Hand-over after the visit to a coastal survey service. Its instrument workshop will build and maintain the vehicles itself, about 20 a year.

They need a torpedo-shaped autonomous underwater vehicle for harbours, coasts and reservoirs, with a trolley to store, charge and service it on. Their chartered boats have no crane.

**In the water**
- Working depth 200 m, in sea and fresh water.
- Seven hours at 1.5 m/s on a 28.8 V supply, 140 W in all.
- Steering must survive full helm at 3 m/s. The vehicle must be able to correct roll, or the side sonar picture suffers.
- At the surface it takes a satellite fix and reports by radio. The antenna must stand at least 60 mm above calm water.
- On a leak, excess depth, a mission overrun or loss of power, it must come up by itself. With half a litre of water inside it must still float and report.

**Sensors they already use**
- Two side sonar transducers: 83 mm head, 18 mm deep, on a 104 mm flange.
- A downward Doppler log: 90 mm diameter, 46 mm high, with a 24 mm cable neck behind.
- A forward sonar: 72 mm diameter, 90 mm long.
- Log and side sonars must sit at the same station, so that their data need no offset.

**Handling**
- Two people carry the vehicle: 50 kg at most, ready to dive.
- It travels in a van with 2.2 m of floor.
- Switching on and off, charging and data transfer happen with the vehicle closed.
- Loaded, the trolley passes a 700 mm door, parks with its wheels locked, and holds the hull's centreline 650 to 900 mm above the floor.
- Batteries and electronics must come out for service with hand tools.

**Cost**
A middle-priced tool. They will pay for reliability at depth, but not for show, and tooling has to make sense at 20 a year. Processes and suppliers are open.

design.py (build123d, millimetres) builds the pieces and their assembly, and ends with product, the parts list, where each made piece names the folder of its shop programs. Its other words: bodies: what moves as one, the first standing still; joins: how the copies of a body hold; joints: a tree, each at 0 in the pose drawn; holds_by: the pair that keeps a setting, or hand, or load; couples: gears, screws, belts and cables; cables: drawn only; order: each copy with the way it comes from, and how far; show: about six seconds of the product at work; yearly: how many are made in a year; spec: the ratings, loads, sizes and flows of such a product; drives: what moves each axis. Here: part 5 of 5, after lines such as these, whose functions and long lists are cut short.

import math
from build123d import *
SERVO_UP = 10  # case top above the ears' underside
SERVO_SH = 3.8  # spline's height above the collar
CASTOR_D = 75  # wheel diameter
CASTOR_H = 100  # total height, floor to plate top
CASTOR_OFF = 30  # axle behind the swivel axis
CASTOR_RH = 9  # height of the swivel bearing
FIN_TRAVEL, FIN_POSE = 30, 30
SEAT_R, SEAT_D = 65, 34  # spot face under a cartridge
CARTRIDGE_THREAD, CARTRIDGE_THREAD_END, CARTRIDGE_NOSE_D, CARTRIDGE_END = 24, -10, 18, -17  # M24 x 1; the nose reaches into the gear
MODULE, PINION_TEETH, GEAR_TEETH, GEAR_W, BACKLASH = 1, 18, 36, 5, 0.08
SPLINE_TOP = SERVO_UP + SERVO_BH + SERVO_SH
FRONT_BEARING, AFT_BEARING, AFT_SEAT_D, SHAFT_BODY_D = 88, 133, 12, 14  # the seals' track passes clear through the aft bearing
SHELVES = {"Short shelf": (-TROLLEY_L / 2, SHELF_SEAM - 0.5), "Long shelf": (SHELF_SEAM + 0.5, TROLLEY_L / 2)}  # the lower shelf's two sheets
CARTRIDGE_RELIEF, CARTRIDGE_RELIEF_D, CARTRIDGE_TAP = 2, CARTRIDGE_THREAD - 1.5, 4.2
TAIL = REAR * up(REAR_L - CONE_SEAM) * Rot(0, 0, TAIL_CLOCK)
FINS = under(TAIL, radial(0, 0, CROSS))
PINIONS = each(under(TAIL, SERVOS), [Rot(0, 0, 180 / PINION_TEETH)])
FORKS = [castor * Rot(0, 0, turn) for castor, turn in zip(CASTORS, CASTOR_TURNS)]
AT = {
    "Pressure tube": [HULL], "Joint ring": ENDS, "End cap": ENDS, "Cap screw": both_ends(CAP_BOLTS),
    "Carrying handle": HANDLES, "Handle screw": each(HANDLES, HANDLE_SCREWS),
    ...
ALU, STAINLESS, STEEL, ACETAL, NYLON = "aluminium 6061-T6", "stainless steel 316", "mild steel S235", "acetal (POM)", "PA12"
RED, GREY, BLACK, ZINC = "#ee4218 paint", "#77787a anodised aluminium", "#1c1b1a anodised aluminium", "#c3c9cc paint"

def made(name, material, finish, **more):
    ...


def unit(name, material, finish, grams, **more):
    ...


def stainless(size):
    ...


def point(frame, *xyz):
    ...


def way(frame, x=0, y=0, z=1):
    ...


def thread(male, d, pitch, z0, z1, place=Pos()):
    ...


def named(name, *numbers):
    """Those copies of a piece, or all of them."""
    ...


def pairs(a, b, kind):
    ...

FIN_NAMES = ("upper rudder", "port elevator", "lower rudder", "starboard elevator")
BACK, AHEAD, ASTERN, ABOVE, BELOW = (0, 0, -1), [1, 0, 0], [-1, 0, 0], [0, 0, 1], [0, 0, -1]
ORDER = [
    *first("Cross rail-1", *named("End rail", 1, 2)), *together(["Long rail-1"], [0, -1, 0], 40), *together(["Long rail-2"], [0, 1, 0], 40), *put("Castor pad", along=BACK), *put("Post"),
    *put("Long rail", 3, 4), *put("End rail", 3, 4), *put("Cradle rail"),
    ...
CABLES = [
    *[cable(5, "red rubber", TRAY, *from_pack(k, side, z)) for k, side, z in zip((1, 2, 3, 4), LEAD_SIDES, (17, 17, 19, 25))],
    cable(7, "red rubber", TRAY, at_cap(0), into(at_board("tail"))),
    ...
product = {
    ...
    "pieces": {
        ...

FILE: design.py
        "Transducer screw": stainless("TAPPING 3.5x9.5"),
        "Release magnet": unit("holding magnet, electric, potted, 52 x 20, 12 V 1.5 W, 150 N", "steel, potted", "nickel", 260),
        "Magnet screw": stainless("ISO4762 M5x20"),
        "Drop weight": made("Drop weight", STEEL, "dark grey paint"),
        "Ejector spring": made("Ejector spring", "stainless steel 304", "stainless steel"),
        "Transit pin": unit("detent pin 6 x 100 with ring, stainless", "stainless steel 304", "stainless steel", 27),
        "Foam block": made("Foam block", "foam", "#e6dfc4 plastic"),
        "Foam ring": made("Foam ring", "foam", "#e6dfc4 plastic"),
        "Shell coupling": made("Shell coupling", ALU, "aluminium"),
        "Rear shell": made("Rear shell", NYLON, RED),
        "Shell screw": stainless("ISO10642 M4x10"),
        "Tail cone": made("Tail cone", NYLON, RED),
        "Tail housing": made("Tail housing", ALU, BLACK),
        "Housing screw": stainless("ISO4762 M4x12"),
        "Tail lid": made("Tail lid", ALU, BLACK),
        "Lid screw": stainless("ISO4762 M4x20"),
        "Lid O-ring": {"bought": "ORING 111x2.5", "material": "rubber NBR"},
        "Speed controller": unit("brushless speed controller with Hall inputs, 36 V 20 A", "aluminium", "#2850a0 anodised aluminium", 22),
        "Controller screw": stainless("ISO4762 M3x16"),
        "Board spacer": unit("round spacer M4 x 5, bore 4.3, outside 8, nylon", "PA66", "white plastic", 0.2),
        "Spacer screw": stainless("ISO7380 M4x16"),
        "Tail board": made("Tail board", "FR4", "green"),
        "Board connector": unit("Mini-Fit Jr vertical header 5566-06A with its 5557 plug, 6 ways of 9 A", "PA66", "white plastic", 6),
        "Controller connector": unit("Micro-Fit 3.0 vertical header 43045-0812 with its 43025 plug, 8 ways of 5 A", "PA66", "black plastic", 3),
        "Servo core": made("Servo core", ALU, "aluminium"),
        "Core screw": stainless("ISO4762 M4x50"),
        "Servo": unit("hobby servo standard 65 g, digital, 270 deg, 3.2 N m", "pa6, glass-filled", "black plastic", 63.8),
        "Servo screw": stainless("ISO7380 M4x10"),
        "Servo output": unit("hobby servo standard 65 g, digital, 270 deg, 3.2 N m", "brass", "brass", 1.2, threads=[thread(False, 3, 0.5, SPLINE_TOP, SPLINE_TOP - SERVO_SH - 1)]),
        "Servo pinion": unit("servo gear, module 1, 18 teeth, 25-tooth spline, hardened steel", "steel", "blackened steel", 9),
        "Pinion screw": stainless("ISO7380 M3x6"),
        "Seal cartridge": made("Seal cartridge", STAINLESS, "stainless steel", threads=[thread(True, CARTRIDGE_THREAD, 1, -CARTRIDGE_RELIEF, CARTRIDGE_THREAD_END)]),
        "Seat O-ring": {"bought": "ORING 26x1.5", "material": "rubber NBR"},
        "Shaft O-ring": {"bought": "ORING 11.5x1.5", "material": "rubber NBR"},
        "Seal plate": made("Seal plate", STAINLESS, "stainless steel"),
        "Plate screw": stainless("ISO10642 M2x6"),
        "Inner bush": unit("flanged plain bush 10 x 12 x 7, flange 18, plastic", "filled pa6 with solid lubricant", "dark grey plastic", 0.56),
        "Outer bush": unit("flanged plain bush 12 x 14 x 9, flange 20, self-lubricating acetal", ACETAL, "dark grey plastic", 0.77),  # it runs in the sea, outside the shaft's O-rings
        "Fin shaft": made("Fin shaft", STAINLESS, "stainless steel"),
        "Fin gear": made("Fin gear", "alloy steel 42CrMo4", "blackened steel"),
        "Gear screw": stainless("ISO4026 M4x5"),
        "Fin": made("Fin", NYLON, RED),
        "Fin clamp": made("Fin clamp", STAINLESS, "stainless steel"),
        "Clamp screw": stainless("ISO4026 M4x5"),
        "Fin pin": stainless("ISO2338 3x10"),
        "Thruster body": made("Thruster body", ALU, BLACK),
        "Body screw": stainless("ISO4762 M4x12"),
        "Body O-ring": {"bought": "ORING 63x2", "material": "rubber NBR"},
        "Thruster neck": made("Thruster neck", ALU, BLACK),
        "Neck screw": stainless("ISO4762 M3x10"),
        "Stem screw": stainless("ISO4762 M2x3"),
        "Neck O-ring": {"bought": "ORING 30x2", "material": "rubber NBR"},
        "Motor stator": unit("frameless torque motor 60 x 10, bore 33, 0.5 N m, Hall sensors", "laminated silicon steel", "steel", 67.9),
        "Motor windings": unit("frameless torque motor 60 x 10, bore 33, 0.5 N m, Hall sensors", "copper, potted", "copper", 70),
        "Motor leads": unit("frameless torque motor 60 x 10, bore 33, 0.5 N m, Hall sensors", "copper wire in ptfe, glass-epoxy board", "green", 2.4),
        "Motor rotor": unit("frameless torque motor 60 x 10, bore 33, 0.5 N m, Hall sensors", "steel ring with neodymium magnets", "nickel", 53.6),
        "Rotor hub": made("Rotor hub", ALU, "aluminium"),
        "Key": unit("parallel key DIN6885 A 3 x 3 x 10, steel C45", "steel C45", "steel", 0.7),
        "Hub washer": unit("shaft end washer M3, 16 x 2, hardened", "steel", "blackened steel", 3),
        "Hub screw": stainless("ISO4762 M3x12"),
        "Propeller shaft": made("Propeller shaft", STAINLESS, "stainless steel"),
        "Front bearing inner": {"bought": "BEARING 6000"},
        "Front bearing outer": {"bought": "BEARING 6000"},
        "Aft bearing inner": {"bought": "BEARING 6801"},
        "Aft bearing outer": {"bought": "BEARING 6801"},
        "Bearing circlip": unit("bore circlip DIN 472 26 x 1.2, groove 27.2 x 1.3", "spring steel", "blackened spring steel", 1.6),
        "Lip seal": unit("spring-loaded PTFE rotary shaft seal 10 x 19 x 5, 50 bar", "PTFE", "white plastic", 1.5, flexible=True),
        "Seal backing": made("Seal backing", STAINLESS, "stainless steel"),
        "Sea lip seal": unit("spring-loaded PTFE rotary shaft seal 10 x 22 x 5, 50 bar", "PTFE", "white plastic", 2, flexible=True),
        "Seal circlip": unit("bore circlip DIN 472 22 x 1, groove 23 x 1.1, stainless", "stainless spring steel 301", "stainless steel", 1),
        "Strut spider": made("Strut spider", ALU, "aluminium"),
        "Spider screw": stainless("ISO4026 M4x6"),
        "Duct": made("Duct", ACETAL, "#2c2c2a plastic"),
        "Duct screw": stainless("ISO10642 M3x12"),
        "Propeller": made("Propeller", NYLON, "black paint"),
        "Drive pin": stainless("ISO2338 3x20"),
        "Propeller washer": unit("large washer ISO7093 M4, 12 x 1, stainless", "stainless steel 316", "stainless steel", 0.8),
        "Propeller screw": stainless("ISO4762 M4x12"),
        "Long rail": made("Long rail", STEEL, ZINC),
        "End rail": made("End rail", STEEL, ZINC),
        "Cross rail": made("Cross rail", STEEL, ZINC),
        "Cradle rail": made("Cradle rail", STEEL, ZINC),
        "Post": made("Post", STEEL, ZINC),
        "Castor pad": made("Castor pad", STEEL, ZINC),
        "Castor plate": unit("swivel castor with brake, 75 x 25 rubber, plate 77 x 67, 60 kg", "zinc steel", "zinc steel", 153),
        "Castor fork": unit("swivel castor with brake, 75 x 25 rubber, plate 77 x 67, 60 kg", "zinc steel", "zinc steel", 232),
        "Castor pedal": unit("swivel castor with brake, 75 x 25 rubber, plate 77 x 67, 60 kg", "zinc steel", "zinc steel", 39),
        "Castor wheel": unit("swivel castor with brake, 75 x 25 rubber, plate 77 x 67, 60 kg", "rubber", "#8d9bb5 plastic", 92),
        "Castor bolt": {"bought": "ISO4017 M8x10"},
        "Top shelf": made("Top shelf", "PVC", "#2b2426 plastic"),
        "Short shelf": made("Short shelf", "PVC", "#4c4e52 plastic"),
        "Long shelf": made("Long shelf", "PVC", "#4c4e52 plastic"),
        "Cradle": made("Cradle", "HDPE", "white plastic"),
        "Cradle washer": {"bought": "ISO7089 M6"},
        "Cradle nut": {"bought": "ISO4032 M6"},
        "Cradle bolt": {"bought": "ISO4762 M6x40", "finish": "blackened steel"},
    },
    "bodies": {
        "hull": [],
        **{fin: [f"{name}-{k}" for name in ("Fin", "Fin clamp", "Fin pin", "Fin shaft", "Fin gear", "Gear screw")] + named("Clamp screw", 2 * k - 1, 2 * k) + named("Key", k + 1)
           for k, fin in enumerate(FIN_NAMES, 1)},
        **{f"{fin} servo": [f"{name}-{k}" for name in ("Servo output", "Servo pinion", "Pinion screw")] for k, fin in enumerate(FIN_NAMES, 1)},
        "propeller": [f"{name}-1" for name in ("Propeller", "Drive pin", "Propeller washer", "Propeller screw", "Propeller shaft", "Front bearing inner", "Aft bearing inner", "Key", "Rotor hub", "Motor rotor", "Hub washer", "Hub screw")],
        **{f"castor {k}": [f"Castor fork-{k}"] for k in range(1, 5)},
        **{f"{part} {k}": [f"Castor {part}-{k}"] for part in ("wheel", "pedal") for k in range(1, 5)},
    },
    # Piston O-rings are drawn as they sit, stretched 2 to 3% into their grooves
    # Cartridges, set screws, trim studs and every screw on a shaft or a servo go in with medium threadlocker, which is not listed as a join
    "joins": [
        *pairs(named("Joint ring"), ["Pressure tube-1"], "glue"), ["Shell coupling-1", "Rear shell-1", "glue"], *pairs(named("Fin clamp"), named("Fin"), "glue"),  # epoxy
        *pairs(named("Pack pad"), ["Deck-1"], "glue"), *pairs(named("Desiccant"), ["Tray girder-1"] * 2 + ["Tail lid-1"], "glue"),
        ["Motor stator-1", "Thruster body-1", "glue"], ["Motor rotor-1", "Rotor hub-1", "glue"],
        ["Beacon deck-1", "Mast cap-1", "glue"], *pairs(["Antenna-1", "Strobe-1", "Stop switch-1", "Main switch-1", "Lead potting-1"], ["Beacon deck-1"], "glue"),
        *pairs(named("Large insert"), ["Nose-1"] * 4 + ["Bow shell-1"], "press"),
        *pairs(named("Small insert"), ["Vented shell-1"] * 4 + named("Side window", 1, 1, 2, 2) + ["Tail cone-1"] * 12, "press"),
        # Inner rings, bushes, spring pins and lip seals are drawn size on size: their grip lies in their own tolerance
        *pairs(named("Inner bush") + named("Outer bush"), named("Seal cartridge") * 2, "press"), *pairs(named("Fin pin"), named("Fin clamp"), "press"),
        *pairs(named("Key"), ["Propeller shaft-1"] + named("Fin shaft"), "press"), *pairs(["Front bearing inner-1", "Aft bearing inner-1"], ["Propeller shaft-1"], "press"),
        *pairs(["Front bearing outer-1", "Lip seal-1", "Sea lip seal-1"], ["Thruster neck-1"], "press"), *pairs(["Bearing circlip-1", "Seal circlip-1"], ["Thruster neck-1"], "snap"),
        *pairs(named("Ring pin") * 2, named("Joint ring") + ["Pressure tube-1"] * 2, "press"), *pairs(named("Cap dowel"), named("Joint ring"), "press"),
        *pairs(named("Leak feeler"), named("Leak probe", 1, 2), "solder"), *pairs(["Board connector-1", "Controller connector-1"], ["Tail board-1"], "solder"),
        ["Transit pin-1", "Bow shell-1", "snap"],
        ["Drop weight-1", "Release magnet-1", "magnet"],  # about 100 N through the weight's coat, on 9 N and the spring's 15, and only while switched on
        *[[rail, side, "weld"] for rail in named("End rail", 1, 2) + named("Cross rail") + named("Castor pad") for side in named("Long rail", 1, 2)],  # MIG
        *[[rail, side, "weld"] for rail in named("End rail", 3, 4) + named("Cradle rail") for side in named("Long rail", 3, 4)],
        *[[post, f"Long rail-{k // 3 + level}", "weld"] for k, post in enumerate(named("Post")) for level in (1, 3)],
        *[[f"{shelf}-1", rail, "rests"] for shelf in SHELVES for rail in named("Long rail", 1, 2)],
        ["Rear shell-1", "Cradle-1", "rests"], ["Pressure tube-1", "Cradle-2", "rests"], ["Pressure tube-1", "Cradle-3", "rests"],
    ],
    "joints": [
        *[{"name": fin, "type": "hinge", "on": "hull", "moves": fin, "at": point(place, 0, 0, SEAT_R), "axis": way(place), "range": [-FIN_TRAVEL - FIN_POSE, FIN_TRAVEL - FIN_POSE]}
          for fin, place in zip(FIN_NAMES, FINS)],
        {"name": "propeller", "type": "hinge", "on": "hull", "moves": "propeller", "at": point(TAIL, 0, 0, AFT_BEARING), "axis": ASTERN},
        *[{"name": f"{fin} servo", "type": "hinge", "on": "hull", "moves": f"{fin} servo", "at": point(place, 0, 0, SERVO_UP), "axis": way(place)} for fin, place in zip(FIN_NAMES, PINIONS)],
        *[{"name": f"castor {k}", "type": "hinge", "on": "hull", "moves": f"castor {k}", "at": point(fork, 0, 0, -CASTOR_RH), "axis": ABOVE} for k, fork in enumerate(FORKS, 1)],
        *[{"name": f"wheel {k}", "type": "hinge", "on": f"castor {k}", "moves": f"wheel {k}", "at": point(fork, -CASTOR_OFF, 0, CASTOR_D / 2 - CASTOR_H), "axis": way(fork, 0, 1, 0)} for k, fork in enumerate(FORKS, 1)],
        *[{"name": f"pedal {k}", "type": "hinge", "on": f"castor {k}", "moves": f"pedal {k}", "at": point(fork, -45, 0, -19.75), "axis": way(fork, 0, -1, 0), "range": [0, 15],
           "holds_by": [f"Castor pedal-{k}", f"Castor fork-{k}"]} for k, fork in enumerate(FORKS, 1)],
    ],
    "couples": [{"follows": f"{fin} servo", "drive": fin, "ratio": -GEAR_TEETH / PINION_TEETH, "between": [f"Servo pinion-{k}", f"Fin gear-{k}"]} for k, fin in enumerate(FIN_NAMES, 1)],
    "drives": [  # a fin: the servo's 3.2 N m at stall, and a third of it in steady use, through 2 to 1 at 95%; the water asks 0.3 N m
        *[{"joint": fin, "by": [f"Servo-{k}", f"Servo output-{k}"], "rated": 2, "peak": 6, "speed": 180, "brake": False} for k, fin in enumerate(FIN_NAMES, 1)],
        {"joint": "propeller", "by": ["Motor stator-1", "Motor rotor-1"], "rated": 0.5, "peak": 1.4, "speed": 12000, "brake": False},
    ],
    "cables": CABLES,
    "order": ORDER,
    "show": [
        {"move": {**dict(zip(FIN_NAMES, [angle - FIN_POSE for angle in angles])), "propeller": 720 * k}, "seconds": 1.2, "steady": True}
        for k, angles in enumerate([(0, 0, 0, 0), (30, 0, -30, 0), (-30, 0, 30, 0), (0, 30, 0, -30), (0, -30, 0, 30), (0, 0, 0, 0)], 1)],
    "spec": {
        "grams": 74000,
        "size": [1950, None, None], "volts": 28.8, "watts": 140, "run_hours": 7, "ip": 68,  # 1,150 Wh, cruising at 1.5 m/s
        "loads": [{"joint": "propeller", "newton_metres": 1.4}, {"on": "Propeller-1", "newtons": 90, "way": AHEAD},  # peak torque and bollard thrust
                  {"joint": FIN_NAMES[0], "newton_metres": 6},  # a jammed fin; the four are alike
                  {"on": "Fin-1", "newtons": 30, "way": way(AT["Fin"][0], 0, 1, 0), "at": point(AT["Fin"][0], 10, 0, 10)}],  # hard over at 3 m/s
    },
}
